A maker of pool equipment needs a cordless tracked pool cleaning robot for owners of private pools, who want the floor, the walls and the waterline brushed and vacuumed without a cable in the water. The owner drops it in, presses one key, fishes it out later by hand or with a pole hook, and empties the filter at the poolside without tools. Between uses it stands in the sun, wet with chlorinated water. Children and guests may handle it, so fingers must not reach the pump, even with the filter out.

It joins a range that already shares a 22.2 V battery system and a 25.2 V, 2.5 A charger. The maker moulds, machines, presses sheet, cuts soft goods, assembles electronics and tests in tanks. Its usual suppliers cover castings, extrusions, rubber, springs, coatings, motors, cells and seals.

| Need | Target or limit |
|---|---|
| Volume | 20,000 a year |
| Length × width × height | at most 520 × 450 × 330 mm |
| Dry mass | at most 9 kg |
| Surfaces | floor, vertical wall, waterline |
| Depth and protection | 3 m, IP68 |
| Run on one charge | 2 h at about 55 W |
| Pool floor covered in one run | 200 m² |
| Water filtered | at least 12 m³/h |
| Debris held | 2.5 litres, 1 kg wet |
| Particles held back | 200 µm and larger, with part of the finer dust |
| Lifting, full of water | 160 N at the handle |
| Handle | takes a hand, or a hook 30 mm thick |
| Finger safety at the pump | ISO 13857 |

## Design

Three cases size this machine. It must hold itself on a wet vertical wall, keep its electrics dry under 3 m of water (30 kPa), and survive being pulled out full, with 160 N on its handle.

**Staying on the wall**

The robot can only push as hard as it is pressed on, so I trim it nearly weightless and let the pump's jet press it down. Foam floats in the nose, beside the pump and inside the roller leave about 2 N under water, by estimate. The pump draws from below and blows out through two grilles in the top. At 13.6 m³/h that is 3.8 kg/s leaving at about 1.26 m/s, or 4.8 N. Holding on a wall then takes a friction of 2/4.8 = 0.42, with drag on top. The turn from floor to wall is worse, and I estimate 0.63. Ballast would make the floor easy and the wall impossible.

For 200 m² in 2 h with a 200 mm brush, I need at least 200/(0.2 × 120) = 8.3 m/min. Each track gets its own 36 mm brushless gearmotor, 0.45 N m at 125 rpm, so steering needs no clutch. A motor directly on the wheel would need another reduction stage, and would put the track's pull on a sealed shaft. Instead, a 15-tooth pinion runs wet inside a 68-tooth ring gear in the drive wheel. The ratio of 4.53 gives 27.6 rpm and, on a 62 mm pitch radius, 10.7 m/min. After losses I count on 1.7 N m, or 27 N per track, which is more than friction can use. The rest is for grit and leaves. A bush in the hull carries the pinion's hub next to its teeth, and the wheel turns on its own hull stub.

The track is a moulded TPU loop, 44 mm wide, with 68 cogs. It is made 8 mm short on a 913 mm pitch line. At 3,100 N for 100% stretch, that pulls each run with 27 N on rigid centres. If creep takes all 8 mm, the peak torque leaves about 9 mm of slack, where a cog needs 11 to ride over, so I need no tensioner.

The front idlers drive the brush. A single roller would tie the tracks together and stop the robot steering, so each track turns its own half on a common 8 mm stainless axle. A separate brush motor would scrub harder, but needs another shaft seal. The price is gentle brushing: the blade tips run at 47.6 mm radius against the track's 42.75 mm, so they slip only 11% on the floor.

**One dry box**

Motors, battery and main board share one PC-ABS box in the rear half. The gearmotors lie back to back across it, the battery lies ahead of them, the pump motor stands above the battery, and the board hangs from the lid. Separate pods would each need a seal and a cable joint. The lid closes on a 3 mm O-ring in a 2.3 mm groove, a squeeze of 23%, with eighteen screws. Three shafts leave through twin-lip seals. Each gearmotor's nose stands in a bore formed by the same mould pin as its seal's seat, so shaft and seal share a centre.

The pump motor gives off about 10 W inside a plastic box. A turned, anodised aluminium cap carries that into the intake water at an estimated 1.1 K/W, so about 11 K above the pool. It also centres the seal.

The pack is 6S2P of 3.5 Ah cells, 7 Ah. The pump draws 1.7 A and the two tracks 0.8 A, together 2.5 A or 55 W, and 7/2.5 gives 2.8 h. Cells of 2.6 Ah would give 5.2/2.5 = 2.1 h when new, and too little with age. The larger ones weigh about 30 g more in all, so the floats beside the pump are 42 mm deep, where 35 mm would carry the smaller ones.

**Where the dirt goes**

I considered stacking the filter over the box. The box lid is at 123 mm, the basket is 151 mm deep and the tray above it 45 mm. That makes 319 mm before any lid or outlet, against a limit of 330. So the filter stands ahead of the box and lifts straight out.

Water enters behind the roller, inside a soft skirt open toward it, lifts a silicone check flap and fills the basket. About four fifths leaves through 180 µm mesh in the basket's walls. The rest rises through a foam pad in the tray on top. Sending everything through foam would catch more dust in a pass, but would choke the pump sooner. I design the filter for 5 kPa when blocked, hence the ribs behind the basket's bars.

The duty is much flow at little pressure: 13.6 m³/h at 2.8 kPa and 2,600 rpm is a specific speed near 400, which calls for an axial impeller. Four vanes of 31 mm lead would move 16 m³/h without slip. A grid below them keeps fingers out: its slots narrow to 3.9 mm at its top, 7 mm short of the vanes. Slots of 6 mm would pass 14 m³/h, but need more distance than that. The narrow ones leave 22 cm² open instead of 25, so the water passes at 1.7 m/s instead of 1.5. If half of its velocity head is lost there, that costs 0.17 kPa more, and √(2.8/2.97) leaves 97% of the flow.

The clear lid hinges at the rear. Two snap tabs hold its sides, and a loop under its nose holds it against the water inside while the robot is lifted, about 29 N by estimate. The finger that raises the lid presses the loop back. Two flaps in the floor drain the hull.

**Materials and making**

At 20,000 a year nearly every plastic piece earns a mould, so I put clips, bosses, ribs and bearing seats into the mouldings and give them draft. Hull, band, deck and covers are ASA, for the sun. The lid is polycarbonate, to be clear and tough. Wheels and gears are acetal on HDPE bushes with 0.3 mm play, lubricated by the pool. Chlorine slowly attacks acetal, so wheel and pinion come off with one screw each once cover and track are away. The impeller is glass-filled polypropylene. Motor brackets, pump plate and battery strap are stamped from 304, since they stay dry; the wet axle is 316. The roller cores are sawn PVC pipe, and mesh and filter foam are die cut.

No cable crosses a moving joint. Inside the box the motor and battery leads lie in loops, long enough to plug in with the lid held above. Outside, three M8 sockets on the box take the key, the charging socket and the ranging sensor.

The box is built, closed and leak-tested as a unit, then screwed into the hull over two pegs that set the pinions against the wheels. Running gear follows, then the band with its floats, the pump guard and outlet manifold, the deck with the key, the covers, the filter, and last the panel with the hinged lid.

**Against the brief**

- Size: met, about 455 × 400 × 291 mm, inside 520 × 450 × 330.
- Mass: 7.5 kg estimated, inside 9 kg; to be weighed.
- Floor, wall and waterline: to be tested. The friction of 0.63 is the largest risk, above all on slimy tile. At the waterline each 100 cm³ out of the water adds 1 N, still to be summed; if grip falls short, tread or outlets must change.
- 3 m and IP68: to be tested, box by box and then in a tank.
- 2 h at 55 W: to be tested. A new pack's rated capacity gives 2.8 h, and an aged one with 80% of its 7 Ah still gives 5.6/2.5 = 2.2 h, though the protection board may cut off before all of that is used. Cells of 2.6 Ah would cover the 2 h by only 4% when new. The 3.5 Ah cells cost more and take longer to charge.
- 200 m²: straight lanes take 93 min, which leaves 27 for overlap, turns and walls; to be tested.
- Flow: 13.6 m³/h estimated against 12, with the 3.9 mm slots; to be tested.
- Debris: 2.5 litres met with about 2.8, emptied without tools by hand-freed latches. A clogged basket comes up full, 14 N on each of the filter cover's two hooks plus its own weight; their hold must be worked out.
- Particles: the mesh is 180 µm, but leakage past the joints is to be tested. Fine dust needs several passes, because only a fifth of the water meets the foam.
- 160 N lift: if the band pivots about its nose, each rear screw sees about 75 N, or 1 MPa on 7 mm of full thread, where ASA shears near 25. The tail round the handle is to be worked out and tested.
- Handle: met, a slot of 35 × 148 mm for a 30 mm hook.
- ISO 13857: met at nominal size only. The vanes are 7 mm from the grid's top, where the slots narrow to 3.9 mm, and up to 4 mm a slot needs only 2 mm of distance, for adults and children alike. Over 4 mm it would need 10 mm for users from 14 years up, and 20 mm for younger children, so the mould's tolerance must keep every slot within 4. The outlets' slots, about 8 mm, lie over 80 mm from the vanes, which is enough for slots up to 10 mm.
- Volume: every made piece suits 20,000 a year.
- Sun and chlorine: not shown. The lid needs a UV-stabilised grade, and acetal and the ABS basket need ageing tests.
- Charger: met, 6 × 4.2 = 25.2 V; at 2.5 A a charge takes at least 2.8 h.

design.py (build123d, millimetres) builds the pieces and their assembly, and ends with product, the parts list, where each made piece names the folder of its shop programs. Its other words: bodies: what moves as one, the first standing still; joins: how the copies of a body hold; joints: a tree, each at 0 in the pose drawn; after: joints that move first; holds_by: the pair that keeps a setting, or hand, or load; stops: copies that meet at the end of a range; couples: gears, screws, belts and cables; rolls: how it runs on the floor; cables: drawn only; order: each copy with the way it comes from, and how far; show: about six seconds of the product at work; comes_out: pulls right out; along: threaded on before the wire is fixed; limbs: a latch, tab or flap that bends as part of its piece; yearly: how many are made in a year; spec: the ratings, loads, sizes and flows of such a product; drives: what moves each axis; tools: tool points with their payload. Part 1 of 3:

FILE: design.py
"""Cordless tracked pool cleaner with a split front roller, one pump and a double filter.

The pieces are drawn in the robot's own frame: x forward, y left, z up. FACING turns the whole so that its front points to -y.
"""
import math
from functools import cache
from itertools import pairwise

from build123d import *


WALL, DRAFT, FINE_DRAFT = 2.5, 1.0, 0.6
WET_PLAY = 0.3  # on the diameter of every plain bearing that runs in water
SIDES = RIGHT, LEFT = -1, 1
PILOT = {2.2: 1.8, 2.9: 2.4, 3.5: 2.9, 4.2: 3.5}  # cored holes for thread-forming screws, at the mouth
CLEAR = {2.2: 2.6, 2.9: 3.4, 3.5: 4.0, 4.2: 4.8}

# Running gear. A size named _Y is a distance from the middle plane.
FRONT_X, FRONT_Z = 156, 47
WHEELBASE = 293.2  # the drive wheel fills the rear of its cover, so that the track stays the lowest point from floor to wall
TRACK_Y, TRACK_W, BELT_T, TREAD_H = 165, 44, 3.5, 2.5
COG_H, BELT_COGS, IDLER_COGS, WHEEL_COGS = 3.5, 68, 20, 29
# A track is drawn as moulded: TRACK_SHORT less between its ends than the wheels, whose cogs reach BELT_GRIP into it. Stretched on by these 8 mm
# (TPU 85 A, 3,100 N for 100%), each run pulls with 27 N; the peak torque leaves 1 mm of slack, where a cog needs 11 to ride over
TRACK_SHORT, BELT_GRIP = 2.4, 0.5
IDLER_R = FRONT_Z - TREAD_H - BELT_T / 2
WHEEL_R = IDLER_R * WHEEL_COGS / IDLER_COGS
REAR_X, REAR_Z = FRONT_X - WHEELBASE, FRONT_Z + WHEEL_R - IDLER_R
TRACK_SLOPE = 2 * math.degrees(math.atan2(WHEEL_R - IDLER_R, WHEELBASE))
FLANGE_Y, RIM_Y, WEB_Y, RIM_END_Y = 139.5, 142, 160, 186
MODULE, PINION_TEETH, RING_TEETH, SHIFT, BACKLASH = 1.5, 15, 68, 0.3, 0.2
PINION_X = REAR_X + MODULE * (RING_TEETH - PINION_TEETH) / 2
PINION_Y, PINION_HUB_D, GEAR_Y = 116, 14.1, 144
COLLAR_Y, COLLAR_BORE, COLLAR_KEY = 140, 18.3, 3  # the hull's collar for the pinion's bush
STUB_D, STUB_Y, STUB_BOSS_Y, BUSH_Y, BUSH_D, KEY_W = 24, 178, 163, 137.5, 28.6, 5
JOURNAL_D, ARM_BORE, HEX_AF, HEX_Y, AXLE_D, AXLE_Y = 22, 26.4, 17, 90, 8, 186.4
ROLLER_Y, ROLLER_GAP, BLADES, SLEEVE_D = 105.5, 0.5, 16, 45
BLADE_R = FRONT_Z + 0.6  # the blades reach below the tracks, so that they bend on the floor
TUBE_D, TUBE_T, PLUG_FLANGE, NOTCH_L, NOTCH_PLAY = 40, 2, 2, 8, 0.1
BARB_HOLE, BARB_AT, BARB_W, BARB_L, BARB_H = 4, 12, 2.4, 3, 0.7  # the plugs snap into the tube
SLEEVE_BORE = TUBE_D - 1  # stretched over the tube
TUBE_L = ROLLER_Y - ROLLER_GAP - 2 * PLUG_FLANGE
RINGS, BLADE_GAP, DOG_L = 4, 1.2, 3  # the sleeve of each half is four rings
RING_L = TUBE_L / RINGS

# Hull
FLOOR_Z, HULL_REAR = 18, -156
SHELF_Z, HULL_Y, ARCH_R, ARM_Y, ARM_OUT_Y = 96, 130, 49, 107.5, 120
SEAM_Z, RIM_Z, SEAM_SLOPE, SEAM_Y, TOP_Y, TOP_FRONT = 157.5, 217, 4.6, 136.5, 133, 175
CORNER_R, BOW, FOOT_RIBS, BLEND_R = 57, 16, (138, 148, 157), 10
INLET_X, INLET_L, INLET_W, THROAT_Z = 60, 28, 150, 44.5
SKIRT_X, SKIRT_Y, SKIRT_WING, PLUG_D = 26, 95, 76, 4
SKIRT_PLUGS = [(x, side * y) for x, y in ((0, 25), (0, 75), (30, SKIRT_Y), (68, SKIRT_Y)) for side in SIDES]
DRAINS, DRAIN_PLUGS = ((-14, 1), (99, -1)), (-55, 0, 55)  # x of each flap's plugs and the way that it points
LEDGE_Z, BAND_FOOT_Z, BAND_SCREWS = 105, 120, ((-60, 121), (2, 121), (126, 118))
COVER_POSTS, POST_Y = ((-30, 39), (80, 39)), 160
SENSOR_X, SENSOR_Z, SENSOR_EAR_Y, SENSOR_EAR_T = 161, 110, 33, 2.5
LEAD_D, FORK_X, FORK_Y = 3.5, (35, 85), -112  # the sensor's lead lies in two forks on the floor

# Side covers
COVER_Y, COVER_RIM_Y, FENDER_Y, STRIP_SEAT_Y, COVER_Z = 200, 189, 139, 196, 5
COVER_HEEL = REAR_Z - COVER_Z  # the rear lower corner is an arc about the drive wheel, inside the track's tread
STRIP_X, STRIP_Z, STRIP_L, STRIP_H, STRIP_T = -5, 39, 346, 40, 2
MARKER_X, MARKER_L, MARKER_H = (-128, 128), 46, 8
HOOK_X, HOOK_W, HOOK_DEPTH, HOOK_SET = (-150, -65, 25, 105), 10, 11, 0.4
PRY_X, PRY_W, PRY_H = 4, 12, 4  # a notch for a screwdriver under the strip's lower edge
NICK_D = 5  # the half-round notch in the strip's front end

# Band, deck and lid
NOTCH = (-87, 199)
TAIL_UNDERSIDE = [NOTCH, (-145, 218.5), (-270, 234)]
TAIL_PLAN = [(300, 140), (-232, 140), (-252, 126, 8), (-252, 106, 8), (-230, 72, 30)]
PLATE_Z, POD_X, POD_Z, POD_W, KEY_NOTCH_Y = 214, -122, 170, 40, 92
FLOAT_X, FLOAT_Y, FLOAT, FLOAT_PEGS = -45, 84, (64, 48, 42), (-63, -27)
NOSE_FLOAT_X, NOSE_FLOAT_H, NOSE_PEG, PEG_D = (136, 174), 44, (163.5, 40), 8.4
HANDLE = (-176, -141, -74, 74, 12)
DECK_ROWS = [(28, 67, 265, 44, 262), (-12, 71, 262, 47, 259), (-65, 79, 258, 55, 253), (-125, 90, 255, 67, 248), (-190, 103, 253, 80, 246), (-258, 112, 251, 90, 245)]  # x, ridge y and z, valley y and z
LID_EDGE = [(22, 140), (-13, 68)]
LAND_W, LAND_Y, LAND_DROP = 5, (73, 128), 3  # the deck's stepped edge, which runs under the lid
OUTLET = [(-84, 78, 8), (-13, 73, 4), (-28, 112, 24), (-76, 115, 22)]
PAD_X, PAD_Y, PAD_Z, PAD_L, PAD_W, PAD_SEAT_Z = -215, 113, 251, 38, 20, 239
PANEL = [(-13, 42, 3), (-131, 62, 10)]
PANEL_Z, PANEL_SLOPE = 260.5, 6
PANEL_SEAT_Z, PANEL_SCREWS = 243, ((-38, 28), (-118, 48))
KEYS_X, KEY_CUP, KEY_BOARD_Z, KEY_SCREW_Y, BUTTON_D, LAMP_Y = -107, (28, 60), 233, 22, 9, 18
KEY_BOARD, KEY_FRAME_H, KEYPAD_T, BEAD_Z, PLUNGER_L = (24, 56), 7, 1.4, -4, 1.5
LID_Z, LID_SLOPE, LID_RIBS, LID_GAP, VENT_X = 260, 15, 15, 0.7, 141
HINGE_X, HINGE_Z, HINGE_Y, LID_OPEN, PIN_D, BLOCK_SCREWS = -10, 268.5, 28, 161.5, 4, ((13, -41), (13, 41))
EYE_R, PIN_HOLE, STOP_X = 5, 3.96, -43
FINGER_NOTCH, FINGER_H = (TOP_FRONT - 11, 200, -22, 22, 3), 16  # under the lid's nose
LATCH_X, LATCH_Y, LATCH_W, LATCH_L = 80, 129.2, 12, 12
LOOP_X, LOOP_T, LOOP_W, LOOP_BAR = 168, 1.4, 14, 3.4  # the lid's nose latch, in the finger notch
TONGUE_X, TONGUE_W, TONGUE_L, TONGUE_RAMP = LOOP_X - 0.4, 7, 5.5, 40

# Filter set
BASKET_X, BASKET_FRONT, BASKET_Y, BASKET_Z, FILTER_Z, FILTER_SLOPE = 10, 152, 102, 25, 177.5, 9
FILTER_WALL, TRAY_H, PAD_T, MESH_T = 2, 45, 10, 0.5
RIB_X, RIB_Y, RIB_T, BAR_W = 5.5, 104.5, 1.8, 8  # how far the ribs of the basket's rear and side walls stand out
CATCH_X, CATCH_W, CATCH_Y, CATCH_T, CATCH_H, BARB = 83.5, 22, 104, 1.8, 11, 2  # the basket's two latches; they are rooted as far under its rim as they catch over it
COVER_CATCH_X, COVER_CATCH_W, COVER_CATCH_DEPTH, COVER_RIB_Y = 57.5, 14, 18, 100.5
FLAP_X, FLAP_T, FLAP_SCREWS = 33, 1.5, (-60, 0, 60)
FLARE, FLARE_H = 4, 8  # the funnel by which the basket finds the inlet's throat
COLLAR_D, COLLAR_H = 5.4, 1.3  # of the flap's bar

# Sealed box and pump
BOX, BOX_WALL, BOX_Z, BOX_TOP = (-131, -23, -101, 101, 9), 3, 24, 120  # the room at the rim
CORD, GROOVE_W, GROOVE_H, GROOVE_AT = 3, 4, 2.3, 3.8  # O-ring of 3 mm cord
BOX_PITCH, BOX_EAR = 36, 11
BOX_SCREWS = ([(x, k * BOX_PITCH / 2) for x in (BOX[0] - BOX_EAR, BOX[1] + BOX_EAR) for k in range(-5, 6, 2)]
              + [(PINION_X + k * BOX_PITCH / 2, side * (BOX[3] + BOX_EAR)) for k in (-1, 1, 3) for side in SIDES])
BOX_FEET = [(x, side * y) for x, y in ((-118, 30), (-31, 84)) for side in SIDES]
DOWEL_D, DOWEL_Y = 4, 58
SHAFT_D, SHAFT_FLAT, SEAL_D, SEAL_W, SEAL_Y = 8, 3, 19, 7, 112  # lip seal 8 x 19 x 7
NOSE_D, NOSE_L, NOSE_PLAY = 16, 10.5, 0.06  # each motor's bearing nose stands in a bore that is made with its seal's
MOTOR_Y, MOTOR_D, MOTOR_L, MOTOR_PCD, SHAFT_Y = 94, 36, 72, 28, 126
SHEET_T, SEAT_Z, BRACKET_W, BRACKET_PITCH, BRACKET_Y = 2, 38, 58, 48, 83
PACK_X, PACK_Z, PACK, STRAP_X, STRAP_W, STRAP_T, STRAP_Y = -45.5, 29, (37, 138, 55), -48, 18, 1, 82
BOARD_X, BOARD_Z, BOARD, BOARD_T, BOARD_HOLES = -101, 111.6, (54, 180), 1.6, [(x, y) for x in (-22, 22) for y in (-84, 0, 84)]
PORTS = {"keys": (-38, 87), "charge": (-38, 65), "sensor": (-38, -76)}  # M8 panel sockets to IEC 61076-2-104, each on an M10 x 1 thread
PUMP_X, PUMP_Z, PUMP_D, PUMP_L, PUMP_PCD, PUMP_SCREW_Y = -46, 138, 42, 48, 36, 32
CAP_D, CAP_COLLAR_D, CAP_COLLAR_H, CAP_H, CAP_SEAT_H = 26, 30, 12, 27, 6
CAP_GROOVE_D, CAP_GROOVE_W, CAP_GROOVE_Z = 22.9, 2.6, 15.2  # for an O-ring 22.5 x 2
TOWER_Z, COWL_Z, COWL_SCREW_Y, COWL_BORE, IMPELLER_Z, IMPELLER_H = 155, 168, 46, 70, 176, 14
VANES, VANE_SPAN, VANE_LEAD, GUARD_SCREW_Y, MANIFOLD_Z = 4, 70, 31, 45, 240.5
VANE_T = (0.8, 1.85, 2.2, 1.85, 0.8)  # from the leading to the trailing edge
MANIFOLD_SCREWS = [(x, side * y) for x, y in ((-1, 45), (-93, 38)) for side in SIDES]


def tan(degrees):
    return math.tan(math.radians(degrees))


def polar(radius, degrees):
    return Vector(radius, 0).rotate(Axis.Z, degrees)


def tilted(z, slope, x=0):
    """The plane through (x, 0, z) that rises toward the front by slope degrees."""
    return Plane((x, 0, z), (1, 0, tan(slope)), (-tan(slope), 0, 1))


SIDE = Plane.XZ  # x, z and the distance out to the right
SEAM, RIM = tilted(SEAM_Z, SEAM_SLOPE), tilted(RIM_Z, -SEAM_SLOPE)
LID_TOP, PANEL_TOP, FILTER_RIM = tilted(LID_Z, -LID_SLOPE), tilted(PANEL_Z, PANEL_SLOPE), tilted(FILTER_Z, -FILTER_SLOPE)
HINGE = LID_TOP.to_local_coords(Vector(HINGE_X, 0, HINGE_Z))
BLOCK_SEAT = LID_TOP.shift_origin(LID_TOP.from_local_coords((HINGE.X, 0, 0)))
POD_FACE = Plane((POD_X, 0, POD_Z), (0, 1, 0), (-1, 0, tan(DRAFT)))


def rect(x0, x1, y0, y1, r=0):
    return [(x0, y0, r), (x1, y0, r), (x1, y1, r), (x0, y1, r)]


def pad(x, y, length, width, r=0):
    return rect(x - length / 2, x + length / 2, y - width / 2, y + width / 2, r)


def whole(half):
    """A symmetric outline from the corners of its left half."""
    return [*half, *((x, -y, *r) for x, y, *r in reversed(half) if y)]


def outline(corners, inset=0.0):
    """A closed wire through corners (x, y, radius), moved inward by inset."""
    points = [Vector(*c[:2]) for c in corners]
    way = math.copysign(1, sum(a.cross(b).Z for a, b in zip(points, points[1:] + points[:1])))
    bends = []
    for k, corner in enumerate(corners):
        a, b = (points[k] - points[k - 1]).normalized(), (points[(k + 1) % len(points)] - points[k]).normalized()
        turn, left = math.atan2(a.cross(b).Z, a.dot(b)), Vector(-(a + b).Y, (a + b).X).normalized()
        hand, tip = math.copysign(1, turn), points[k] + left * (way * inset / math.cos(turn / 2))
        r = max(corner[2] - inset * way * hand, 0.2) if any(corner[2:]) else 0
        reach = r * math.tan(abs(turn) / 2)
        bends.append((tip - a * reach, tip + left * (hand * r * (1 / math.cos(turn / 2) - 1)), tip + b * reach))
    edges = []
    for bend, following in zip(bends, bends[1:] + bends[:1]):
        if bend[0] != bend[2]:
            edges.append(Edge.make_three_point_arc(*bend))
        edges.append(Edge.make_line(bend[2], following[0]))
    return Wire(edges)


def skin(*sections, ruled=True):
    """A loft through sections (plane, corners, inset)."""
    return Solid.make_loft([plane * outline(corners, inset) for plane, corners, inset in sections], ruled)


def prism(corners, start, end, draft=DRAFT, inset=0.0, on=Plane.XY):
    """An extrusion of the outline from height start to end; it narrows toward end by draft."""
    if not draft:
        return Solid.extrude(on.offset(start) * Face(outline(corners, inset)), on.z_dir * (end - start))
    return skin((on.offset(start), corners, inset), (on.offset(end), corners, inset + abs(end - start) * tan(draft)))


def post(x, y, start, end, d, draft=FINE_DRAFT, on=Plane.XY):
    """A round boss or core pin, d across at height start; it narrows toward end by draft."""
    base, length = Plane(on.from_local_coords((x, y, start)), on.x_dir, on.z_dir * (end - start)), abs(end - start)
    return Solid.make_cone(d / 2, d / 2 - length * tan(draft), length, base) if draft else Solid.make_cylinder(d / 2, length, base)


def pilot(x, y, mouth, end, screw, on=Plane.XY):
    """The cored hole for a thread-forming screw, with its lead-in."""
    return post(x, y, mouth, end, PILOT[screw], on=on) + post(x, y, mouth, mouth + math.copysign(0.6, end - mouth), PILOT[screw] + 0.8, 45, on)


def across(profile, inset=0.0, half=220):
    """A side profile (x, z, radius) drawn across the whole width."""
    return prism(profile, -half, half, 0, inset, SIDE)


def above(plane, offset=0.0):
    return prism(pad(0, 0, 900, 900), offset, offset + 400, 0, on=plane)


def below(plane, offset=0.0):
    return prism(pad(0, 0, 900, 900), offset, offset - 400, 0, on=plane)


def paired(*solids):
    """Features of one side with their mirror images."""
    return [*solids, *(s.mirror(Plane.XZ) for s in solids)]


def around(solid, count, first=0.0):
    return [solid.rotate(Axis.Z, first + 360 * k / count) for k in range(count)]


def cut(*tools):
    add(list(tools), mode=Mode.SUBTRACT)


def turned(profile):
    """A revolve of the profile (radius, z) about z."""
    return Solid.revolve(SIDE * Face(outline(profile)), 360, Axis.Z)


def hexagon(across_flats, r=0):
    return [(*tuple(polar(across_flats / math.sqrt(3), 60 * k))[:2], r) for k in range(6)]


def body_plan(rear, front, half, corner, bow, rear_half=None):
    """The plan of hull, band and lid: straight sides, round corners and a bowed front."""
    reach = 0.85 * (half - corner)
    apex = front + reach * bow / half / 2
    return whole([(apex, 0, reach * half / bow), (apex - bow, half, corner), (rear, rear_half or half, 8)])


# ---------------------------------------------------------------- hull
ARCH = [(FRONT_X - ARCH_R - 1, -10), (300, -10), (300, SHELF_Z), (FRONT_X - ARCH_R + 0.8, SHELF_Z, ARCH_R)]
ARM = [(100, 8), (179, 8), (196, 48, 36), (167, SHELF_Z + WALL), (100, SHELF_Z + WALL)]
ARM_FACE = Plane((0, -ARM_Y, SHELF_Z), (1, 0, 0), (0, -1, tan(FINE_DRAFT)))
WAIST_PLAN = body_plan(HULL_REAR, 168, HULL_Y, 46, 6)
SEAM_PLAN = body_plan(HULL_REAR - 1.5, 181.5, SEAM_Y, CORNER_R, BOW)


def hull_skin(wall=0.0):
    tub = skin((Plane.XY.offset(FLOOR_Z + wall), WAIST_PLAN, 5 + wall / 2), (Plane.XY.offset(FLOOR_Z + 5 + wall / 2), WAIST_PLAN, 1.3 + wall), (Plane.XY.offset(SHELF_Z + 1), WAIST_PLAN, wall), (SEAM, SEAM_PLAN, wall))
    return tub - across(ARCH, -wall)


def ledge(x, wall=0.0):
    """A flute in the side wall whose roof carries a boss for the band"""
    return prism([(x - 11, -140), (x + 11, -140), (x + 8, -116, 2), (x - 8, -116, 2)], LEDGE_Z + wall, 5, -DRAFT, -wall)


@cache
def hull_room():
    throat = prism(pad(INLET_X, 0, INLET_L, INLET_W, 6), THROAT_Z, FLOOR_Z, -DRAFT, -WALL)
    cups = [post(x, y, BOX_Z, FLOOR_Z, 13, -5) for x, y in BOX_FEET]
    return hull_skin(WALL).cut(throat, *cups, *paired(*(ledge(x, WALL) for x, y in BAND_SCREWS[:2])))


def arm():
    """The cupped arm that carries the roller's bush, with the shelf and ribs at its root."""
    with BuildPart() as part:
        add(prism(ARM, ARM_Y - 2, ARM_OUT_Y, on=SIDE) - below(ARM_FACE) - below(Plane.XY, FLOOR_Z))
        cut(prism([(90, FLOOR_Z), (183, FLOOR_Z), *ARM[2:3], (161, 109), (90, 109)], ARM_OUT_Y + 1, ARM_Y + 2.9, inset=WALL, on=SIDE))
        add(post(FRONT_X, FRONT_Z, BUSH_Y, ARM_Y + 1, ARM_BORE + 4.4, -FINE_DRAFT, SIDE))
        add(prism([(112, -120), (140, -141, 6), (168, -141, 6), (169, -85, 3), (112, -85)], SHELF_Z, SHELF_Z + WALL, 0))
        slope = skin(*((Plane.XY.offset(SHELF_Z + z), WAIST_PLAN, -out) for z, out in ((1, 7.5), (14, 5.5), (17, 4), (19, 0))))
        add([slope & prism(pad(x, SHELF_Z + 11, 3.2, 24), 90, 138, on=SIDE) for x in FOOT_RIBS])
    return part.part.solid()


def arm_blend():
    """The arm's front wall flares into the shelf."""
    (x0, z0, _), (x1, z1) = ARM[2:4]
    low, edge = SHELF_Z - BLEND_R, ARM_OUT_Y + BLEND_R
    wall = [(x1 + (x0 - x1) * (z1 - z) / (z1 - z0) - back, z) for z, back in ((low, 0.2), (z1 - 1, 0.2), (z1 - 1, 2.8), (low, 2.8))]
    return prism(wall, ARM_OUT_Y - 1, edge, FINE_DRAFT, on=SIDE) - post(-edge, low, 150, 190, 2 * BLEND_R + 0.2, 0, Plane.YZ)


def stub():
    """The drive wheel's hollow stub with its screw boss and key notches, about z"""
    root = HULL_Y - 2
    with BuildPart() as part:
        add(post(0, 0, STUB_Y, root, STUB_D, -FINE_DRAFT))
        add(around(prism(rect(10, 17, -1.2, 1.2), root, BUSH_Y), 2, 90))
        cut(post(0, 0, STUB_Y, HULL_Y - 0.5, STUB_D - 4), prism(pad(0, 0, 40, KEY_W), STUB_Y, STUB_Y - 6, DRAFT, -0.2))
        add(post(0, 0, STUB_BOSS_Y, root, 7.8, -FINE_DRAFT))
    return part.part.solid()


def make_hull():
    with BuildPart() as hull:
        add(hull_skin())
        add(paired(arm()))
        cut(*paired(prism([(FRONT_X - ARCH_R - 1, -10), (300, -10), *ARCH[2:]], ARM_OUT_Y + 0.5, 145, -FINE_DRAFT, -0.02, SIDE) - post(FRONT_X, FRONT_Z, 100, 150, 40, 0, SIDE)))
        add(paired(arm_blend()))
        # wheel stubs, pinion collars and posts for the side covers
        add(paired(SIDE * Pos(REAR_X, REAR_Z) * stub(), post(PINION_X, REAR_Z, COLLAR_Y, HULL_Y - 2, COLLAR_BORE + 4.4, -DRAFT, SIDE)))
        for x, z in COVER_POSTS:
            add(paired(post(x, z, POST_Y, HULL_Y - 2, 8.4, -FINE_DRAFT, SIDE).fuse(*(prism(pad(x, z, *size), HULL_Y - 2, POST_Y - 4, FINE_DRAFT, on=SIDE) for size in ((18, 2), (2, 18))))))
        cut(hull_room(), *paired(*(ledge(x) for x, y in BAND_SCREWS[:2])))
        cut(*paired(*(pilot(x, z, POST_Y, 125, 4.2, SIDE) for x, z in COVER_POSTS), pilot(REAR_X, REAR_Z, STUB_BOSS_Y, 125, 4.2, SIDE)))
        cut(*paired(post(PINION_X, REAR_Z, COLLAR_Y, 125, COLLAR_BORE, FINE_DRAFT, SIDE), post(FRONT_X, FRONT_Z, BUSH_Y, ARM_Y - 3, ARM_BORE, FINE_DRAFT, SIDE)))
        cut(*paired(prism(pad(FRONT_X - 14, FRONT_Z, 8, KEY_W), BUSH_Y, BUSH_Y - 4, DRAFT, -0.2, SIDE), prism(pad(PINION_X - 10, REAR_Z, 8, COLLAR_KEY), COLLAR_Y, COLLAR_Y - 3.5, DRAFT, -0.2, SIDE)))
        # a rib that backs each wheel stub with the rear wall, and bosses for the band
        add(paired(prism(pad(REAR_X + STUB_D / 2 - 1, HULL_Y - 8, 1.5, 18), LEDGE_Z - 1, FLOOR_Z + 1, -FINE_DRAFT) & hull_skin(1)))
        for (x, y), foot in zip(BAND_SCREWS, (LEDGE_Z + 1, LEDGE_Z + 1, 80)):
            add(paired(post(x, y, BAND_FOOT_Z, foot, 7.6, -FINE_DRAFT) - across(ARCH, -1)))
            cut(*paired(pilot(x, y, BAND_FOOT_Z, max(foot + 0.8, 91), 3.5)))
        # bosses for the sensor behind the front wall, and forks for its lead
        add(paired(post(SENSOR_X, SENSOR_EAR_Y, SENSOR_Z, SHELF_Z + 1, 6, -DRAFT)))
        cut(*paired(pilot(SENSOR_X, SENSOR_EAR_Y, SENSOR_Z, SHELF_Z + WALL + 2, 2.9)))
        add([prism(pad(x, FORK_Y + way * (LEAD_D / 2 + 0.8), 6, 1.6), FLOOR_Z + 1, FLOOR_Z + 9) for x in FORK_X for way in SIDES])
        # two pegs that set the box, and with it the pinions, against the wheel stubs
        add(paired(post(PINION_X, DOWEL_Y, FLOOR_Z + 1, BOX_Z + 4, DOWEL_D, 0) + post(PINION_X, DOWEL_Y, BOX_Z + 4, BOX_Z + 5.5, DOWEL_D, 30)))
        # inlet, drain grids, plug holes and sunk holes for the box's screws
        cut(prism(pad(INLET_X, 0, INLET_L, INLET_W, 6), THROAT_Z, FLOOR_Z, -DRAFT))
        cut(*(prism(pad(x + 12 * way, y, 12, 16, 2), FLOOR_Z, FLOOR_Z + WALL, 0) for x, way in DRAINS for y in range(-60, 61, 20)))
        cut(*(post(x, y, FLOOR_Z, FLOOR_Z + WALL, PLUG_D + 0.2, 0) for x, y in [(SKIRT_X + x, y) for x, y in SKIRT_PLUGS] + [(x, y) for x, way in DRAINS for y in DRAIN_PLUGS]))
        cut(*(post(x, y, FLOOR_Z, BOX_Z - WALL, 9.2, 5) + post(x, y, FLOOR_Z, BOX_Z, CLEAR[4.2], 0) for x, y in BOX_FEET))
    return hull.part


# ---------------------------------------------------------------- band with the tail
BEHIND_BAND = [(HULL_REAR - 1, 130), (HULL_REAR - 1, 149), (-121, 156), *TAIL_UNDERSIDE, (-330, TAIL_UNDERSIDE[-1][1]), (-330, 130)]
TOP_PLAN = body_plan(-300, TOP_FRONT, TOP_Y, CORNER_R, BOW)
NOSE_Z, NOTCH_WALL = RIM_Z - TOP_FRONT * tan(SEAM_SLOPE), 2.3
NOSE_FLOAT_Z = NOSE_Z - FINGER_H - NOTCH_WALL
LOOP_Z, LOOP_SLOT_Y = NOSE_FLOAT_Z - 0.3, LOOP_W / 2 + 1


def band_skin(wall=0.0):
    return skin((SEAM, body_plan(-300, 182, SEAM_Y + 0.5, CORNER_R, BOW), wall), (RIM, TOP_PLAN, wall))


def band_plate(offset=0.0):
    """The side line of the band's top plate, from the front to the pump."""
    return [(300, RIM_Z - 3 - 300 * tan(SEAM_SLOPE) + offset), (0, PLATE_Z + offset)]


@cache
def band_room():
    rear = [(NOTCH[0] + 2.2, PLATE_Z - WALL), (NOTCH[0] + 2, NOTCH[1] - 1.5), (-119.6, 153.9), (HULL_REAR + 1.5, 147.2), (HULL_REAR + 1.3, 130), (300, 130)]
    room = band_skin(WALL) & across(band_plate(-WALL) + rear) & prism(rect(HULL_REAR + 1.3, 300, -134.5, 134.5, 6), 130, 220, FINE_DRAFT)
    return room + prism(rect(POD_X + 2.2, -90, WALL - POD_W / 2, POD_W / 2 - WALL, 2), 150, POD_Z + 13.5)


def band_hangers():
    """Screw tubes and bosses under the top plate"""
    tubes = paired(*(post(x, y, BAND_FOOT_Z - 2, RIM_Z - 4 - max(x, 0) * tan(SEAM_SLOPE), 11.8, -FINE_DRAFT) for x, y in BAND_SCREWS))
    seats = [*((x, FLOAT_Y, PLATE_Z, PLATE_Z - 28) for x in FLOAT_PEGS), (*NOSE_PEG, PLATE_Z - NOSE_PEG[0] * tan(SEAM_SLOPE), NOSE_FLOAT_Z - 18)]
    pegs = paired(*(post(x, y, top - 1, end, PEG_D, DRAFT) - post(x, y, end, top - WALL, PEG_D - 4) for x, y, top, end in seats))
    return tubes + pegs + [post(x, y, PLATE_Z - 1, PLATE_Z - 11, 7.4, DRAFT) for x, y in MANIFOLD_SCREWS[:2] + [(PUMP_X, side * GUARD_SCREW_Y) for side in SIDES]]


def filter_well():
    """The top plate's opening: it guides the basket by its ribs, and has a bay for each of its latches"""
    side, bay, (x0, x1) = RIB_Y + 1.5, CATCH_Y + 12, (CATCH_X + way * (CATCH_W / 2 + 5) for way in (1, -1))
    return whole([(BASKET_FRONT + 3, side, 34), (x0, side, 2), (x0, bay, 3), (x1, bay, 3), (x1, side, 2), (RIB_X - 1, side, 8)])


def finger_notch(wall=0.0):
    return prism(rect(*FINGER_NOTCH), NOSE_Z + 2, NOSE_Z - FINGER_H - wall, inset=-wall)


def tongue():
    """What the lid's nose latch catches under: square below, and ramped above"""
    crest, land = TONGUE_X + TONGUE_L, NOSE_FLOAT_Z + 0.6
    profile = [(TONGUE_X, NOSE_FLOAT_Z), (crest + 1.5, NOSE_FLOAT_Z), (crest + 1.5, NOSE_Z - FINGER_H), (crest, land + TONGUE_L * tan(TONGUE_RAMP), 0.6), (TONGUE_X, land)]
    return across(profile) & prism(pad(TONGUE_X, 0, 20, TONGUE_W), NOSE_FLOAT_Z, NOSE_Z)


def make_band():
    tail_floor = [(x, z + 2.6) for x, z in TAIL_UNDERSIDE]
    with BuildPart() as band:
        add(band_skin() & prism(whole(TAIL_PLAN), 130, 250, 0))
        corners = prism(rect(HULL_REAR - 10, HULL_REAR + 12, -145, 145), 130, 160, 0) - prism(rect(HULL_REAR - 1.2, 0, -137.2, 137.2, 8), 130, 161, 0)
        # the notch under the tail; a pod stays for the charging socket
        cut(across(BEHIND_BAND) - prism(rect(-POD_W / 2, POD_W / 2, -24, 16, 5), 0, -40, -DRAFT, on=Plane(POD_FACE.origin, (0, -1, 0), POD_FACE.z_dir)), *corners.solids())
        cut(band_room())
        tray = across(band_plate() + [(NOTCH[0] - 0.4, PLATE_Z), (NOTCH[0] - 0.7, tail_floor[0][1] + 0.2), *tail_floor[1:], (-270, 300), (300, 300)])
        cut(tray & skin((RIM.offset(-30), TOP_PLAN, 2.7), (RIM.offset(1), TOP_PLAN, 2.3)) & prism(whole(TAIL_PLAN), 250, 190, FINE_DRAFT, 2))
        # the carrying slot with its lining
        add((prism(rect(*HANDLE), 205, 250, FINE_DRAFT, -2.9) - across(BEHIND_BAND, -1)) & deck_skin(WALL + 0.3).fuse(below(RIM, 1) & above(Plane.XY, 200)))
        cut(prism(rect(*HANDLE), 252, 205, FINE_DRAFT, -0.4))
        # openings for the filter, the pump, the latches and the key cable
        cut(prism(filter_well(), 195, 220, 0), prism(pad(RIB_X - 3, KEY_NOTCH_Y, 10, LEAD_D + 0.5, 1.9), 195, 220, 0), post(PUMP_X, 0, PLATE_Z - WALL, PLATE_Z, COWL_BORE + 5.6, 0))
        add(paired(prism(rect(LATCH_X - 7, LATCH_X + 9, LATCH_Y + 0.4, TOP_Y - 1), -4, -LATCH_L, 0, on=RIM)))
        cut(*paired(prism(rect(LATCH_X - 8, LATCH_X + 20, LATCH_Y - 3.6, LATCH_Y + 0.4), -2, -7, 0, on=RIM)))
        # a walled notch, by which a finger gets under the lid, with a slot and a tongue for the nose latch
        add(finger_notch(NOTCH_WALL) & band_skin(1))
        cut(finger_notch(), prism(rect(FINGER_NOTCH[0], LOOP_X + 4, -LOOP_SLOT_Y, LOOP_SLOT_Y), NOSE_Z + 2, NOSE_FLOAT_Z))
        add(tongue())
        add(band_hangers())
        for x, y in BAND_SCREWS:
            cut(*paired(post(x, y, BAND_FOOT_Z + WALL, RIM_Z + 3, 8.2, -FINE_DRAFT), post(x, y, BAND_FOOT_Z, BAND_FOOT_Z + WALL, CLEAR[3.5], 0), post(x, y, BAND_FOOT_Z - 2, BAND_FOOT_Z, 8.4, 8)))
        add([post(x, y, PLATE_Z, NOTCH[1] + 3.4, 7.2, -DRAFT) for x, y in MANIFOLD_SCREWS[2:]] + paired(post(PAD_X, PAD_Y, PAD_SEAT_Z, 228, 7.4, -DRAFT)))
        cut(*(pilot(x, y, PLATE_Z, PLATE_Z - 9.4, 3.5) for x, y in MANIFOLD_SCREWS + [(PUMP_X, side * GUARD_SCREW_Y) for side in SIDES]), *paired(pilot(PAD_X, PAD_Y, PAD_SEAT_Z, 229, 3.5)))
        cut(pod_hole())
    return band.part


def pod_hole():
    return post(0, POD_Z, POD_X - 2, POD_X + 4, 12.4, 0, Plane.YZ)


# ---------------------------------------------------------------- deck
@cache
def deck_skin(wall=0.0):
    sections = []
    for x, ridge_y, ridge_z, valley_y, valley_z in DECK_ROWS:
        edge_z = RIM_Z - x * tan(SEAM_SLOPE) + 4
        shoulder = (0.55 * TOP_Y + 0.45 * ridge_y, 0.42 * edge_z + 0.58 * ridge_z, 24)
        half = [(TOP_Y + 0.5, edge_z - 30 - 2 * wall), (TOP_Y - 0.1, edge_z, 4), shoulder, (ridge_y, ridge_z, 6), (valley_y, valley_z, 12)]
        sections.append((Plane.YZ.offset(x), half + [(-y, *rest) for y, *rest in reversed(half)], wall))
    return skin(*sections, ruled=False)


def tail_edge(wall=0.0):
    """What lies behind the deck's rounded trailing edge."""
    edge = skin(*((Plane.XY.offset(z - wall), whole(TAIL_PLAN), inset + wall) for z, inset in ((230, -0.2), (243, 0.4), (251, 3), (259, 7))), ruled=False)
    return prism(rect(-300, -200, -138, 138), 231, 255, 0) - edge


def fin_seat(wall=0.0):
    return pad(PAD_X, PAD_Y, PAD_L - 2 * wall, PAD_W - 2 * wall, 9 - wall)


def key_cup(wall=0.0):
    return prism(pad(KEYS_X, 0, *KEY_CUP, 5), PANEL_SEAT_Z + 1, KEY_BOARD_Z - 7 - wall, inset=-wall)


@cache
def deck_body():
    body = deck_skin().cut(tail_edge(), prism(whole(PANEL), PANEL_SEAT_Z, 275, -2, -0.3) + prism(rect(-20, 40, -42.5, 42.5), PANEL_SEAT_Z, 275, -2))
    return body.fuse(*paired(prism(fin_seat(), PAD_Z, 240, -2))).cut(*paired(prism(fin_seat(), PAD_Z, 260, -2)))


@cache
def deck_room():
    well = prism(whole(PANEL), PANEL_SEAT_Z - WALL, 275, -2, -WALL) + prism(rect(-20, 40, -44.7, 44.7), PANEL_SEAT_Z - WALL, 275, -2)
    room = deck_skin(WALL).cut(tail_edge(WALL), well, key_cup(2))
    room = room.fuse(*paired(prism(fin_seat(WALL), PAD_Z - WALL, 238, -2))).cut(*paired(prism(fin_seat(WALL), PAD_Z - WALL, 260, -2)))
    return room.cut(*paired(post(PAD_X, PAD_Y, PAD_SEAT_Z, PAD_Z, 12, -DRAFT), post(*PANEL_SCREWS[1], PANEL_SEAT_Z, PANEL_SEAT_Z - 11, 7, DRAFT)))


def behind_lid(gap=0.0):
    return prism(whole([LID_EDGE[1], LID_EDGE[0], (-400, LID_EDGE[0][1])]), 150, 300, 0, -gap)


def land_zone(start):
    """Along the lid's rear edge on both sides, from start up to the land's front."""
    return paired((behind_lid(LAND_W) - behind_lid(start)) & prism(rect(-40, 40, *LAND_Y), 200, 280, 0) & above(RIM, 5))


def deck_lands():
    shelf = lid_skin(LAND_DROP) + (deck_skin(1) & behind_lid())
    return [zone & shelf - lid_skin(LAND_DROP + 2) for zone in land_zone(-2)]


def make_deck():
    with BuildPart() as deck:
        add((deck_body() - deck_room()) & (behind_lid() - below(RIM) + key_cup(WALL)))
        add(deck_lands())
        cut(prism(rect(*HANDLE), 260, 235, FINE_DRAFT, -0.5), *paired(prism(OUTLET, 270, 222, FINE_DRAFT, -1)))
        # sunk screws under the fin pads
        cut(*paired(post(PAD_X, PAD_Y, PAD_SEAT_Z + 2, PAD_Z, 8.2, -DRAFT), post(PAD_X, PAD_Y, PAD_SEAT_Z, PAD_Z, CLEAR[3.5], 0)))
        # the sealed cup of the key board, and the panel's holes
        cut(key_cup(), prism(pad(KEYS_X, 0, *KEY_CUP, 5), PANEL_SEAT_Z, PANEL_SEAT_Z - 1.4, 30, -0.7))
        add(paired(post(KEYS_X, KEY_SCREW_Y, KEY_BOARD_Z, KEY_BOARD_Z - 8, 5, -DRAFT)))
        cut(*paired(pilot(KEYS_X, KEY_SCREW_Y, KEY_BOARD_Z, KEY_BOARD_Z - 7, 2.2)), post(KEYS_X, 0, KEY_BOARD_Z - 10, KEY_BOARD_Z, 8, 0))
        cut(*paired(post(*PANEL_SCREWS[0], PANEL_SEAT_Z, PANEL_SEAT_Z - WALL, CLEAR[3.5], 0), pilot(*PANEL_SCREWS[1], PANEL_SEAT_Z, PANEL_SEAT_Z - 9.4, 3.5)))
    return deck.part


def make_fin_pad():
    plan = pad(0, 0, PAD_L - 1, PAD_W - 1, 9)
    with BuildPart() as bumper:
        add(prism(plan, 0, 7.5, 12))
        fillet(bumper.edges().group_by(Axis.Z)[-1], 5)
        cut(prism(plan, 0, 4.2, 18, 3))
        add(post(0, 0, 5, -6, 9.4, DRAFT))  # plugs the screw's cup
        cut(post(0, 0, -6, 4.5, 4.5, 2))
    return bumper.part


# ---------------------------------------------------------------- control panel and keys
def eye(profile, x, z):
    """A hinge eye about (x, z) on its lug, drawn across the whole width."""
    return across(profile, half=60) + post(x, z, -60, 60, 2 * EYE_R, 0, SIDE)


def knuckles(blank, start, end, z):
    """The two slices of an eye that stay, with drafted cheeks."""
    return paired(blank & prism(rect(-50, 50, start - 0.2, end + 0.2), z - 19, z + 19, FINE_DRAFT))


def panel_eye():
    return eye([(HINGE_X - 2.5, HINGE_Z - 4), (HINGE_X, HINGE_Z + EYE_R - 0.1), (HINGE_X - 3.9, HINGE_Z + 3), (HINGE_X - 13.5, 257), (PANEL[0][0] - 0.5, 257)], HINGE_X, HINGE_Z)


def panel_pin_holes():
    return paired(post(HINGE_X, HINGE_Z, HINGE_Y, HINGE_Y + 8, PIN_HOLE, 0, SIDE))


def panel_wells(wall=0.0):
    return paired(*(post(x, y, PANEL_SEAT_Z + 2 - wall, 262, 7.4 + 2 * wall, -DRAFT) for x, y in PANEL_SCREWS))


def make_control_panel():
    """A rim keeps the keypad in its cup; the open lid's block lands over the cross rib."""
    with BuildPart() as panel:
        add(prism(whole(PANEL), PANEL_SEAT_Z, 265) & below(PANEL_TOP))
        fillet(panel.faces().sort_by(Axis.Z)[-1].edges(), 1)
        rim = prism(pad(KEYS_X, 0, *KEY_CUP, 5), PANEL_SEAT_Z, 262, -DRAFT, 0.8) - prism(pad(KEYS_X, 0, *KEY_CUP, 5), PANEL_SEAT_Z, 262, DRAFT, 2.4)
        ribs = [prism(pad(STOP_X, 0, 1.4, 2 * PANEL_SCREWS[0][1] - 3), PANEL_SEAT_Z, 265, -FINE_DRAFT), *paired(prism(rect(PANEL_SCREWS[0][0], 0, HINGE_Y + 1.5, HINGE_Y + 3.3), PANEL_SEAT_Z, 265, -FINE_DRAFT))]
        cut((prism(whole(PANEL), PANEL_SEAT_Z, 265, inset=2) & below(PANEL_TOP, -2.2)).cut(rim, *panel_wells(2), *ribs))
        cut(*panel_wells(), *paired(*(post(x, y, PANEL_SEAT_Z, 250, CLEAR[3.5], 0) for x, y in PANEL_SCREWS)))
        cut(post(KEYS_X, 0, PANEL_SEAT_Z, 262, BUTTON_D + 0.8, 0), *paired(prism(pad(KEYS_X, LAMP_Y, 6.6, 14.6, 3), PANEL_SEAT_Z, 262, 0)))
        add(knuckles(panel_eye(), HINGE_Y + 0.3, HINGE_Y + 4.5, HINGE_Z))
        cut(*panel_pin_holes())
    return panel.part


KEY_WEB = 2  # the free ring of silicone round the button


def make_key_frame():
    """Stands on the key board and carries the water's pressure on the keypad, so that depth doesn't press the key"""
    with BuildPart() as frame:
        add(prism(pad(0, 0, *KEY_BOARD, 3), 0, KEY_FRAME_H))
        cut(prism(pad(0, 0, *KEY_BOARD, 3), 0, KEY_FRAME_H - 1.6, inset=1.6))
        Hole(BUTTON_D / 2 + KEY_WEB)
    return frame.part


def make_keypad():
    """A translucent boot on the key frame; its bead is squeezed by a fifth in the deck's cup, and its two bars carry the lamps' light"""
    cup = pad(0, 0, *KEY_CUP, 5)
    with BuildPart() as keypad:
        add(skin(*((Plane.XY.offset(z), cup, inset) for z, inset in ((BEAD_Z - 1.5, 0.7), (BEAD_Z, -0.35), (BEAD_Z + 1.5, 0.3), (KEYPAD_T, 0.4)))))
        cut(prism(pad(0, 0, *KEY_BOARD, 3), 0, BEAD_Z - 1.5, -DRAFT, KEY_FRAME_H * tan(DRAFT)))
        add([post(0, 0, KEYPAD_T, 9, BUTTON_D, 2), post(0, 0, 0, -PLUNGER_L, 4.4, 2), *paired(prism(pad(0, LAMP_Y, 6, 14, 2.8), KEYPAD_T, 7.5, 2))])
    return keypad.part


# ---------------------------------------------------------------- lid
@cache
def lid_skin(wall=0.0):
    foot = body_plan(-40, TOP_FRONT, TOP_Y, CORNER_R, BOW)
    skirt, top = RIM.offset(3.6 - 0.4 * wall), LID_TOP.offset(-wall)
    shoulder = tilted(241.5 - 0.8 * wall, -10.2)
    dome = skin((skirt, foot, 0.33 + wall), (shoulder, body_plan(-40, 173, 125, CORNER_R, BOW, 100), 0.62 * wall), (top, body_plan(-40, 168, 110, 48, 14, 58), 0.3 * wall), ruled=False)
    return dome + skin((RIM.offset(0.2 - wall), foot, wall), (skirt, foot, 0.33 + wall))


def lid_holes():
    vent = [Vector(VENT_X, 0)] + [Vector(VENT_X, 0) + polar(6, 45 + 90 * k) for k in range(4)]
    screws = [BLOCK_SEAT.from_local_coords((x, y, -WALL / 2)) for x, y in BLOCK_SCREWS]
    return [post(p.X, p.Y, 200, 270, 3.2 if k else 4, 0) for k, p in enumerate(vent)] + [post(p.X, p.Y, 200, 270, 3.9, 0) for p in screws]


LATCH_Z = RIM_Z - LATCH_X * tan(SEAM_SLOPE)


def latch_tab():
    """A tab under the lid's edge; its barb has a ramp each way."""
    stem = [(-1.3, -LATCH_L - 5.5), (-0.3, -LATCH_L - 5.5), (1.2, -LATCH_L - 2.6), (1.2, -LATCH_L - 1.4), (0, -LATCH_L - 0.4), (0, 2), (-1.7, 6.2)]
    stem, root = (prism([(LATCH_Y + y, LATCH_Z + z) for y, z in rows], LATCH_X - LATCH_W / 2, LATCH_X + LATCH_W / 2, 0, on=Plane.YZ) for rows in (stem, [(-1, -2), (2, -2), (2, 3.2), (-1.7, 6.2)]))
    return stem + (root & above(RIM, 0.2))


def loop_window():
    return prism(pad(0, LOOP_Z + 2.5, TONGUE_W + 1.6, 5), LOOP_X - 1, TOP_FRONT + 40, -FINE_DRAFT, on=Plane.YZ)


def nose_latch():
    """A loop that holds the lid against the water inside while the robot is lifted out; the finger that raises the lid presses it back off its tongue"""
    tip, front = LOOP_Z - LOOP_BAR, LOOP_X + LOOP_T
    lead_in = across([(LOOP_X + 0.5, tip), (front + 1, tip), (front + 1, LOOP_Z), (front + 0.2, LOOP_Z)])
    blade = prism(pad(LOOP_X + LOOP_T / 2, 0, LOOP_T, LOOP_W), tip, 220, -FINE_DRAFT) & (lid_skin(1) + below(RIM))
    return blade.cut(lead_in, loop_window())


def make_lid():
    with BuildPart() as lid:
        add(lid_skin())
        blades = []
        for k in range(LID_RIBS):
            f = 2 * k / (LID_RIBS - 1) - 1
            (x0, y0), (x1, y1) = (24, 54 * f), (171 - 9 * f * f - 9 * f ** 6, 102 * f)
            blades.append(prism([(x0, y0 - 0.7), (x1, y1 - 0.7), (x1, y1 + 0.7), (x0, y0 + 0.7)], 200, 270, 0))
        raised = Pos(0, 0, 0.9) * lid_skin() - post(VENT_X, 0, 200, 270, 23, 0)
        add([raised & blade for blade in blades])
        cut(lid_skin(WALL), behind_lid(LID_GAP))
        # lips that close the rear edge against the control panel, and the nose round the finger notch
        add((prism(rect(*FINGER_NOTCH), 200, 220, -DRAFT, -1.8) - prism(rect(*FINGER_NOTCH), 200, 220, inset=-0.2)) & lid_skin(1) & above(RIM, 0.2))
        add(prism(pad(LID_EDGE[1][0] + LID_GAP + 1, 0, 2, 2 * LID_EDGE[1][1] - 8), LID_Z + 3, LID_Z - 5) & lid_skin(1))
        cut(*lid_holes())
        # two snap tabs, the nose latch, and two fins that keep the filter down
        add(paired(latch_tab()) + [nose_latch()])
        fins = [(prism(pad(120, y, 20, 2.2, 0.8), 240, 195) & lid_skin(1.5)) - below(FILTER_RIM, TRAY_H + FILTER_WALL + 0.5) for y in (-75, 75)]
        add(fins)
    return lid.part


def block_skin(wall=0.0):
    rows = [(-wall, 6, 30, 55), (2, 6.05, 29.95, 54.95), (14 - 0.4 * wall, 7, 29.5, 53), (35 - 1.6 * wall, 21.5 - 1.2 * wall, 28, 19 + wall)]
    return skin(*((Plane.XY.offset(z), rect(x0, x1, -y, y, 3), wall) for z, x0, x1, y in rows))


def block_pin_holes():
    return paired(post(0, HINGE.Z, HINGE_Y - 4.2, HINGE_Y + 8, PIN_D + 0.2, 0, SIDE))


def block_eye():
    return eye([(0, HINGE.Z - 4), (6, 0), (7.5, 0), (8, HINGE.Z + 7), (0, HINGE.Z + EYE_R - 0.1)], 0, HINGE.Z)


def make_hinge_block():
    with BuildPart() as block:
        add(block_skin())
        cut(block_skin(2.2))
        add(knuckles(block_eye(), HINGE_Y - 4, HINGE_Y, HINGE.Z))
        add([post(x, y, 0, 30, 5.8, -FINE_DRAFT) & block_skin(1) for x, y in BLOCK_SCREWS])
        add(paired(*(prism(pad(20, y, 40, 1.6), 0, 36, -FINE_DRAFT) & block_skin(1) for y in (12, HINGE_Y - 2))))  # ribs under the ridge and behind the knuckles
        cut(*block_pin_holes(), *(pilot(x, y, 0, 16, 2.9) for x, y in BLOCK_SCREWS), below(Plane.XY))
    return block.part


def make_vent_valve():
    """An umbrella that lets trapped air out and shuts under the pump's suction."""
    with BuildPart() as valve:
        add(turned([(0, 2.4), (4, 2.2), (10, 0.8), (10, 0), (9, 0), (4, 0.9), (1.5, 0.9), (1.5, -WALL), (2.8, -WALL), (2.8, -3), (1.2, -5.5), (0, -5.5)]))
    return valve.part


# ---------------------------------------------------------------- side covers
def cover_profile(front_z=122, crease=(-88, 141), rear_z=143, rear_r=55, drop=0.0):
    nose_z, rear = FRONT_Z + 42 / math.cos(math.radians(TRACK_SLOPE)) - 43 * tan(TRACK_SLOPE), REAR_X - COVER_HEEL
    return [(rear, COVER_Z, COVER_HEEL), (199, COVER_Z, 41), (199, nose_z, 41), (60 - drop, nose_z + (139 + drop) * tan(TRACK_SLOPE), 10), (50 - 2 * drop, front_z - drop / 2, 10), (crease[0], crease[1] - drop, 50), (rear, rear_z - drop, rear_r)]


@cache
def cover_skin(wall=0.0):
    depth = COVER_Y - COVER_RIM_Y - wall
    rounds = [(COVER_RIM_Y + depth * math.sin(math.radians(a)), 1 - math.cos(math.radians(a)) + a / 900) for a in (0, 30, 55, 75)]
    pan = skin(*((SIDE.offset(COVER_RIM_Y + (y - COVER_RIM_Y) / math.sin(math.radians(75))), cover_profile(drop=9 * f), wall + (6 - wall) * f) for y, f in rounds), ruled=False)
    return pan + skin((SIDE.offset(FENDER_Y - 2), cover_profile(124, (-22, 139), 170, 62), wall - 0.9), (SIDE.offset(COVER_RIM_Y), cover_profile(), wall))


def cover_keep():
    """The pan, and the fender over the track; behind, the fender ends where the track comes out."""
    edges = [(SIDE.offset(y), [(-220, high), (REAR_X, high), (REAR_X, low), (front, low), (front, 200), (-220, 200)], 0) for y, high, low, front in ((FENDER_Y, 122, 84, 18), (COVER_RIM_Y, 114, 54, 48))]
    return above(SIDE, COVER_RIM_Y) + skin(*edges)


def strip_plan(x=STRIP_X, z=STRIP_Z):
    """The rear end is rounded to stay inside the cover's heel"""
    return [(x + u * STRIP_L / 2, z + v * STRIP_H / 2, 3 if u > 0 else 10) for u, v in ((-1, -1), (1, -1), (1, 1), (-1, 1))]

def strip_recess(wall=0.0):
    notch = pad(PRY_X, STRIP_Z - STRIP_H / 2, PRY_W, 2 * PRY_H, 2)
    return [prism(plan, STRIP_SEAT_Y - wall, COVER_Y + 1, -2, -0.2 - wall, SIDE) for plan in (strip_plan(), notch)]


def cover_cups():
    """x, z, the height of the floor and the bore of each screw's cup"""
    return [(x, z, POST_Y, 9.6) for x, z in COVER_POSTS] + [(FRONT_X, FRONT_Z, AXLE_Y, 21)]


def cover_bosses():
    return [post(x, z, y - 2 * (y == POST_Y), STRIP_SEAT_Y - 1, d + 4.4, -DRAFT, SIDE) for x, z, y, d in cover_cups()]


@cache
def cover_room():
    return cover_skin(WALL).cut(*strip_recess(2.2))


def hook_slots():
    return [prism(pad(STRIP_X + x, STRIP_Z + way * (STRIP_H / 2 - 2.1), HOOK_W + 1, 3.6), STRIP_SEAT_Y + 0.1, STRIP_SEAT_Y - 2.3, 0, on=SIDE) for x in HOOK_X for way in (-1, 1)]


def hook_ledges():
    """What the strip's barbs catch behind"""
    return [prism(pad(STRIP_X + x, STRIP_Z + way * (STRIP_H / 2 + 0.4), HOOK_W + 1, 1.4), COVER_Y - HOOK_DEPTH, STRIP_SEAT_Y - 1, 0, on=SIDE) for x in HOOK_X for way in (-1, 1)]


def make_right_cover():
    with BuildPart() as cover:
        add((cover_skin() - cover_room()) & cover_keep())
        add(cover_bosses() + hook_ledges())
        cut(*strip_recess(), *hook_slots())
        for x, z, y, d in cover_cups():
            cut(post(x, z, y + WALL, COVER_Y, d, -DRAFT, SIDE), post(x, z, y - 2, COVER_Y, CLEAR[4.2], 0, SIDE))
        cut(*(post(x, z, POST_Y - 2, POST_Y, 9.3, 8, SIDE) for x, z in COVER_POSTS))
    return cover.part


def make_left_cover():
    with BuildPart() as cover:
        add(make_right_cover())
        mirror(about=Plane.XZ, mode=Mode.REPLACE)
    return cover.part


def strip_hook(x):
    """A snap hook on the strip's edge, 9 free; its barb has a ramp each way, so that the strip can be prised off"""
    face, crest, depth = STRIP_H / 2 - HOOK_SET, STRIP_H / 2 + 0.3, HOOK_DEPTH
    profile = [(face - 1.25, -1), (face, -1), (face, 0.1 - depth), (crest, -depth - 0.6), (crest, -depth - 0.9), (face - 0.2, -depth - 2.3), (face - 0.95, -depth - 2.3)]
    return prism(profile, x - HOOK_W / 2, x + HOOK_W / 2, 0, on=Plane.YZ)


def make_side_strip():
    """Covers the screws of a side cover and holds its two marker bars."""
    depth = COVER_Y - STRIP_SEAT_Y
    with BuildPart() as strip:
        with BuildSketch():
            add(Face(outline(strip_plan(0, 0))))
            with Locations(*((x - STRIP_X, 0) for x in MARKER_X)):
                SlotOverall(MARKER_L + 0.3, MARKER_H + 0.3, mode=Mode.SUBTRACT)
            with Locations((STRIP_L / 2, 0)):
                Circle(NICK_D / 2, mode=Mode.SUBTRACT)
        extrude(amount=-STRIP_T)
        add([prism(pad(0, way * 11, STRIP_L - 12, 1.4), -STRIP_T, -depth, 2) for way in (-1, 1)])
        add(paired(*(strip_hook(x) for x in HOOK_X)))
    return strip.part


def make_marker_bar():
    with BuildPart() as bar:
        with BuildSketch():
            SlotOverall(MARKER_L + 4, MARKER_H + 4)
        extrude(amount=COVER_Y - STRIP_SEAT_Y - STRIP_T)
        with BuildSketch(bar.faces().sort_by(Axis.Z)[-1]):
            SlotOverall(MARKER_L, MARKER_H)
        extrude(amount=STRIP_T + 0.4, taper=2)
        fillet(bar.edges().group_by(Axis.Z)[-1], 0.6)
        with BuildSketch():
            SlotOverall(MARKER_L - 4, MARKER_H - 4)
        extrude(amount=2.2, taper=3, mode=Mode.SUBTRACT)
    return bar.part


# ---------------------------------------------------------------- tracks, wheels and roller
TRACK_SPAN = WHEELBASE - TRACK_SHORT
TRACK_LEAN = 2 * math.degrees(math.atan2(WHEEL_R - IDLER_R, TRACK_SPAN))
TRACK_RUNS = (math.radians(180 - TRACK_LEAN) * IDLER_R, TRACK_SPAN, math.radians(180 + TRACK_LEAN) * WHEEL_R, TRACK_SPAN)
COG_PITCH = sum(TRACK_RUNS) / BELT_COGS


def on_track(s):
    """The place at length s along the pitch line, from under the idler forward; its x points outward."""
    nose, top, tail, _ = TRACK_RUNS
    if s < nose + top:
        centre, r, angle, run = Vector(FRONT_X - TRACK_SHORT / 2, FRONT_Z), IDLER_R, math.degrees(min(s, nose) / IDLER_R) - 90, max(s - nose, 0)
    else:
        s -= nose + top
        centre, r, angle, run = Vector(REAR_X + TRACK_SHORT / 2, REAR_Z), WHEEL_R, math.degrees(min(s, tail) / WHEEL_R) + 90 - TRACK_LEAN, max(s - tail, 0)
    return Location(centre + polar(r, angle) + polar(run, angle + 90), (0, 0, angle))


def track_loop(offset, z):
    nose, top, tail, _ = TRACK_RUNS
    a, b, c, d, e, f = ((on_track(s) * Pos(offset, 0, z)).position for s in (0, nose / 2, nose, nose + top, nose + top + tail / 2, nose + top + tail))
    return Wire([Edge.make_three_point_arc(a, b, c), Edge.make_line(c, d), Edge.make_three_point_arc(d, e, f), Edge.make_line(f, a)])


def make_track():
    """About its middle plane, from which it is drafted both ways."""
    half, width = BELT_T / 2, TRACK_W / 2
    lean = width * tan(FINE_DRAFT) / 2
    tread = [(half - 1, -5), (half + TREAD_H, -3, 1.2), (half + TREAD_H, 3, 1.2), (half - 1, 5)]
    cog = [(1 - half, -4.4), (-half - COG_H, -3.1), (-half - COG_H, 3.1), (1 - half, 4.4)]
    outer, inner = (Solid.make_loft([track_loop(way * (half + more), z) for z, more in ((-width, -lean), (0, lean), (width, -lean))], True) for way in (1, -1))
    with BuildPart() as track:
        add(outer - inner)
        with Locations(*(on_track(k * COG_PITCH) for k in range(BELT_COGS))):
            add([skin(*((Plane.XY.offset(z), tooth, inset) for z, inset in ((-width, 2 * lean), (0, 0), (width, 2 * lean)))) for tooth in (tread, cog)])
    return track.part


def ring_notches():
    """The plug's lug drives a ring by the first; the second takes the dog of its neighbour, which lies the other way round"""
    return roller_notches()[0], prism(pad(0, -SLEEVE_D / 2, KEY_W + 2 * NOTCH_PLAY, 10), RING_L - DOG_L - 0.2, RING_L, -3)


def make_roller_sleeve():
    """A short ring with sixteen blades; the gaps between the rings let the blades follow the floor."""
    blade = [(SLEEVE_D / 2 - 1, -1.4), (BLADE_R, -0.85), (BLADE_R, 0.85), (SLEEVE_D / 2 - 1, 1.4)]
    with BuildPart() as sleeve:
        add(post(0, 0, 0, RING_L, SLEEVE_D + 0.2))
        add(around(prism(blade, BLADE_GAP / 2, RING_L - BLADE_GAP / 2, FINE_DRAFT), BLADES, 180 / BLADES))
        add(prism(rect(-KEY_W / 2, KEY_W / 2, SLEEVE_BORE / 2, SLEEVE_D / 2 - 0.4), RING_L, RING_L + DOG_L, 3))
        cut(post(0, 0, 0, RING_L, SLEEVE_BORE + 0.3), *ring_notches())
    return sleeve.part


def roller_notches():
    """A round-ended notch at each end of the tube, for the plugs' lugs"""
    return [prism(pad(0, z, KEY_W + 2 * NOTCH_PLAY, 2 * NOTCH_L, KEY_W / 2 + NOTCH_PLAY - 0.01), 12, 23.5, 0, on=Plane.YZ) for z in (0, TUBE_L)]


def make_roller_tube():
    with BuildPart() as tube:
        with BuildSketch():
            Circle(TUBE_D / 2)
            Circle(TUBE_D / 2 - TUBE_T, mode=Mode.SUBTRACT)
        extrude(amount=TUBE_L)
        cut(*roller_notches(), *(post(0, z, -TUBE_D, TUBE_D, BARB_HOLE, 0, Plane.YZ) for z in (BARB_AT, TUBE_L - BARB_AT)))
    return tube.part


PLUG_DEPTH = ROLLER_Y - HEX_Y + 0.5


def plug_socket():
    return prism(hexagon(HEX_AF + 0.3), 0, PLUG_DEPTH, FINE_DRAFT)


def make_roller_plug():
    """Takes the idler's hexagon, runs on the axle, drives tube and sleeve by its lug, and is held by two barbs"""
    bore, catch_z = TUBE_D - 2 * TUBE_T, PLUG_FLANGE + BARB_AT - BARB_L / 2
    barb = [(bore / 2 - 1, catch_z), (bore / 2 + BARB_H, catch_z), (bore / 2 + BARB_H, catch_z + 0.6), (bore / 2 - 0.6, catch_z + BARB_L), (bore / 2 - 1, catch_z + BARB_L)]
    with BuildPart() as plug:
        Cylinder(SLEEVE_D / 2, PLUG_FLANGE, align=(Align.CENTER, Align.CENTER, Align.MIN))
        add(post(0, 0, PLUG_FLANGE, 16, bore - 0.3))
        cut(post(0, 0, 16, PLUG_FLANGE, bore - 4.2))
        add(around(across(barb, half=BARB_W / 2), 2))
        add(prism(hexagon(HEX_AF + 4.6, 2), PLUG_FLANGE, PLUG_DEPTH + WALL, FINE_DRAFT))
        add(prism(rect(bore / 2 - 1, SLEEVE_D / 2 - 0.3, -KEY_W / 2, KEY_W / 2), PLUG_FLANGE, PLUG_FLANGE + NOTCH_L - KEY_W / 2))
        cut(plug_socket(), post(0, 0, 0, 20, AXLE_D + WET_PLAY, 0))
    return plug.part


ROLLER_FLOAT_L = TUBE_L - 2 * (PLUG_DEPTH + WALL - PLUG_FLANGE)


def make_roller_float():
    """Closed-cell foam between the plugs; it bears the weight of the axle under water"""
    with BuildPart() as foam:
        add(post(0, 0, 0, ROLLER_FLOAT_L, TUBE_D - 2 * TUBE_T + 0.6))
        cut(post(0, 0, 0, ROLLER_FLOAT_L, AXLE_D + 3.5))
    return foam.part


AXLE_TAP, AXLE_TAP_L, AXLE_DRILL_L, AXLE_LEAD, AXLE_CHAMFER = 4, 12, 16, 0.3, 0.6
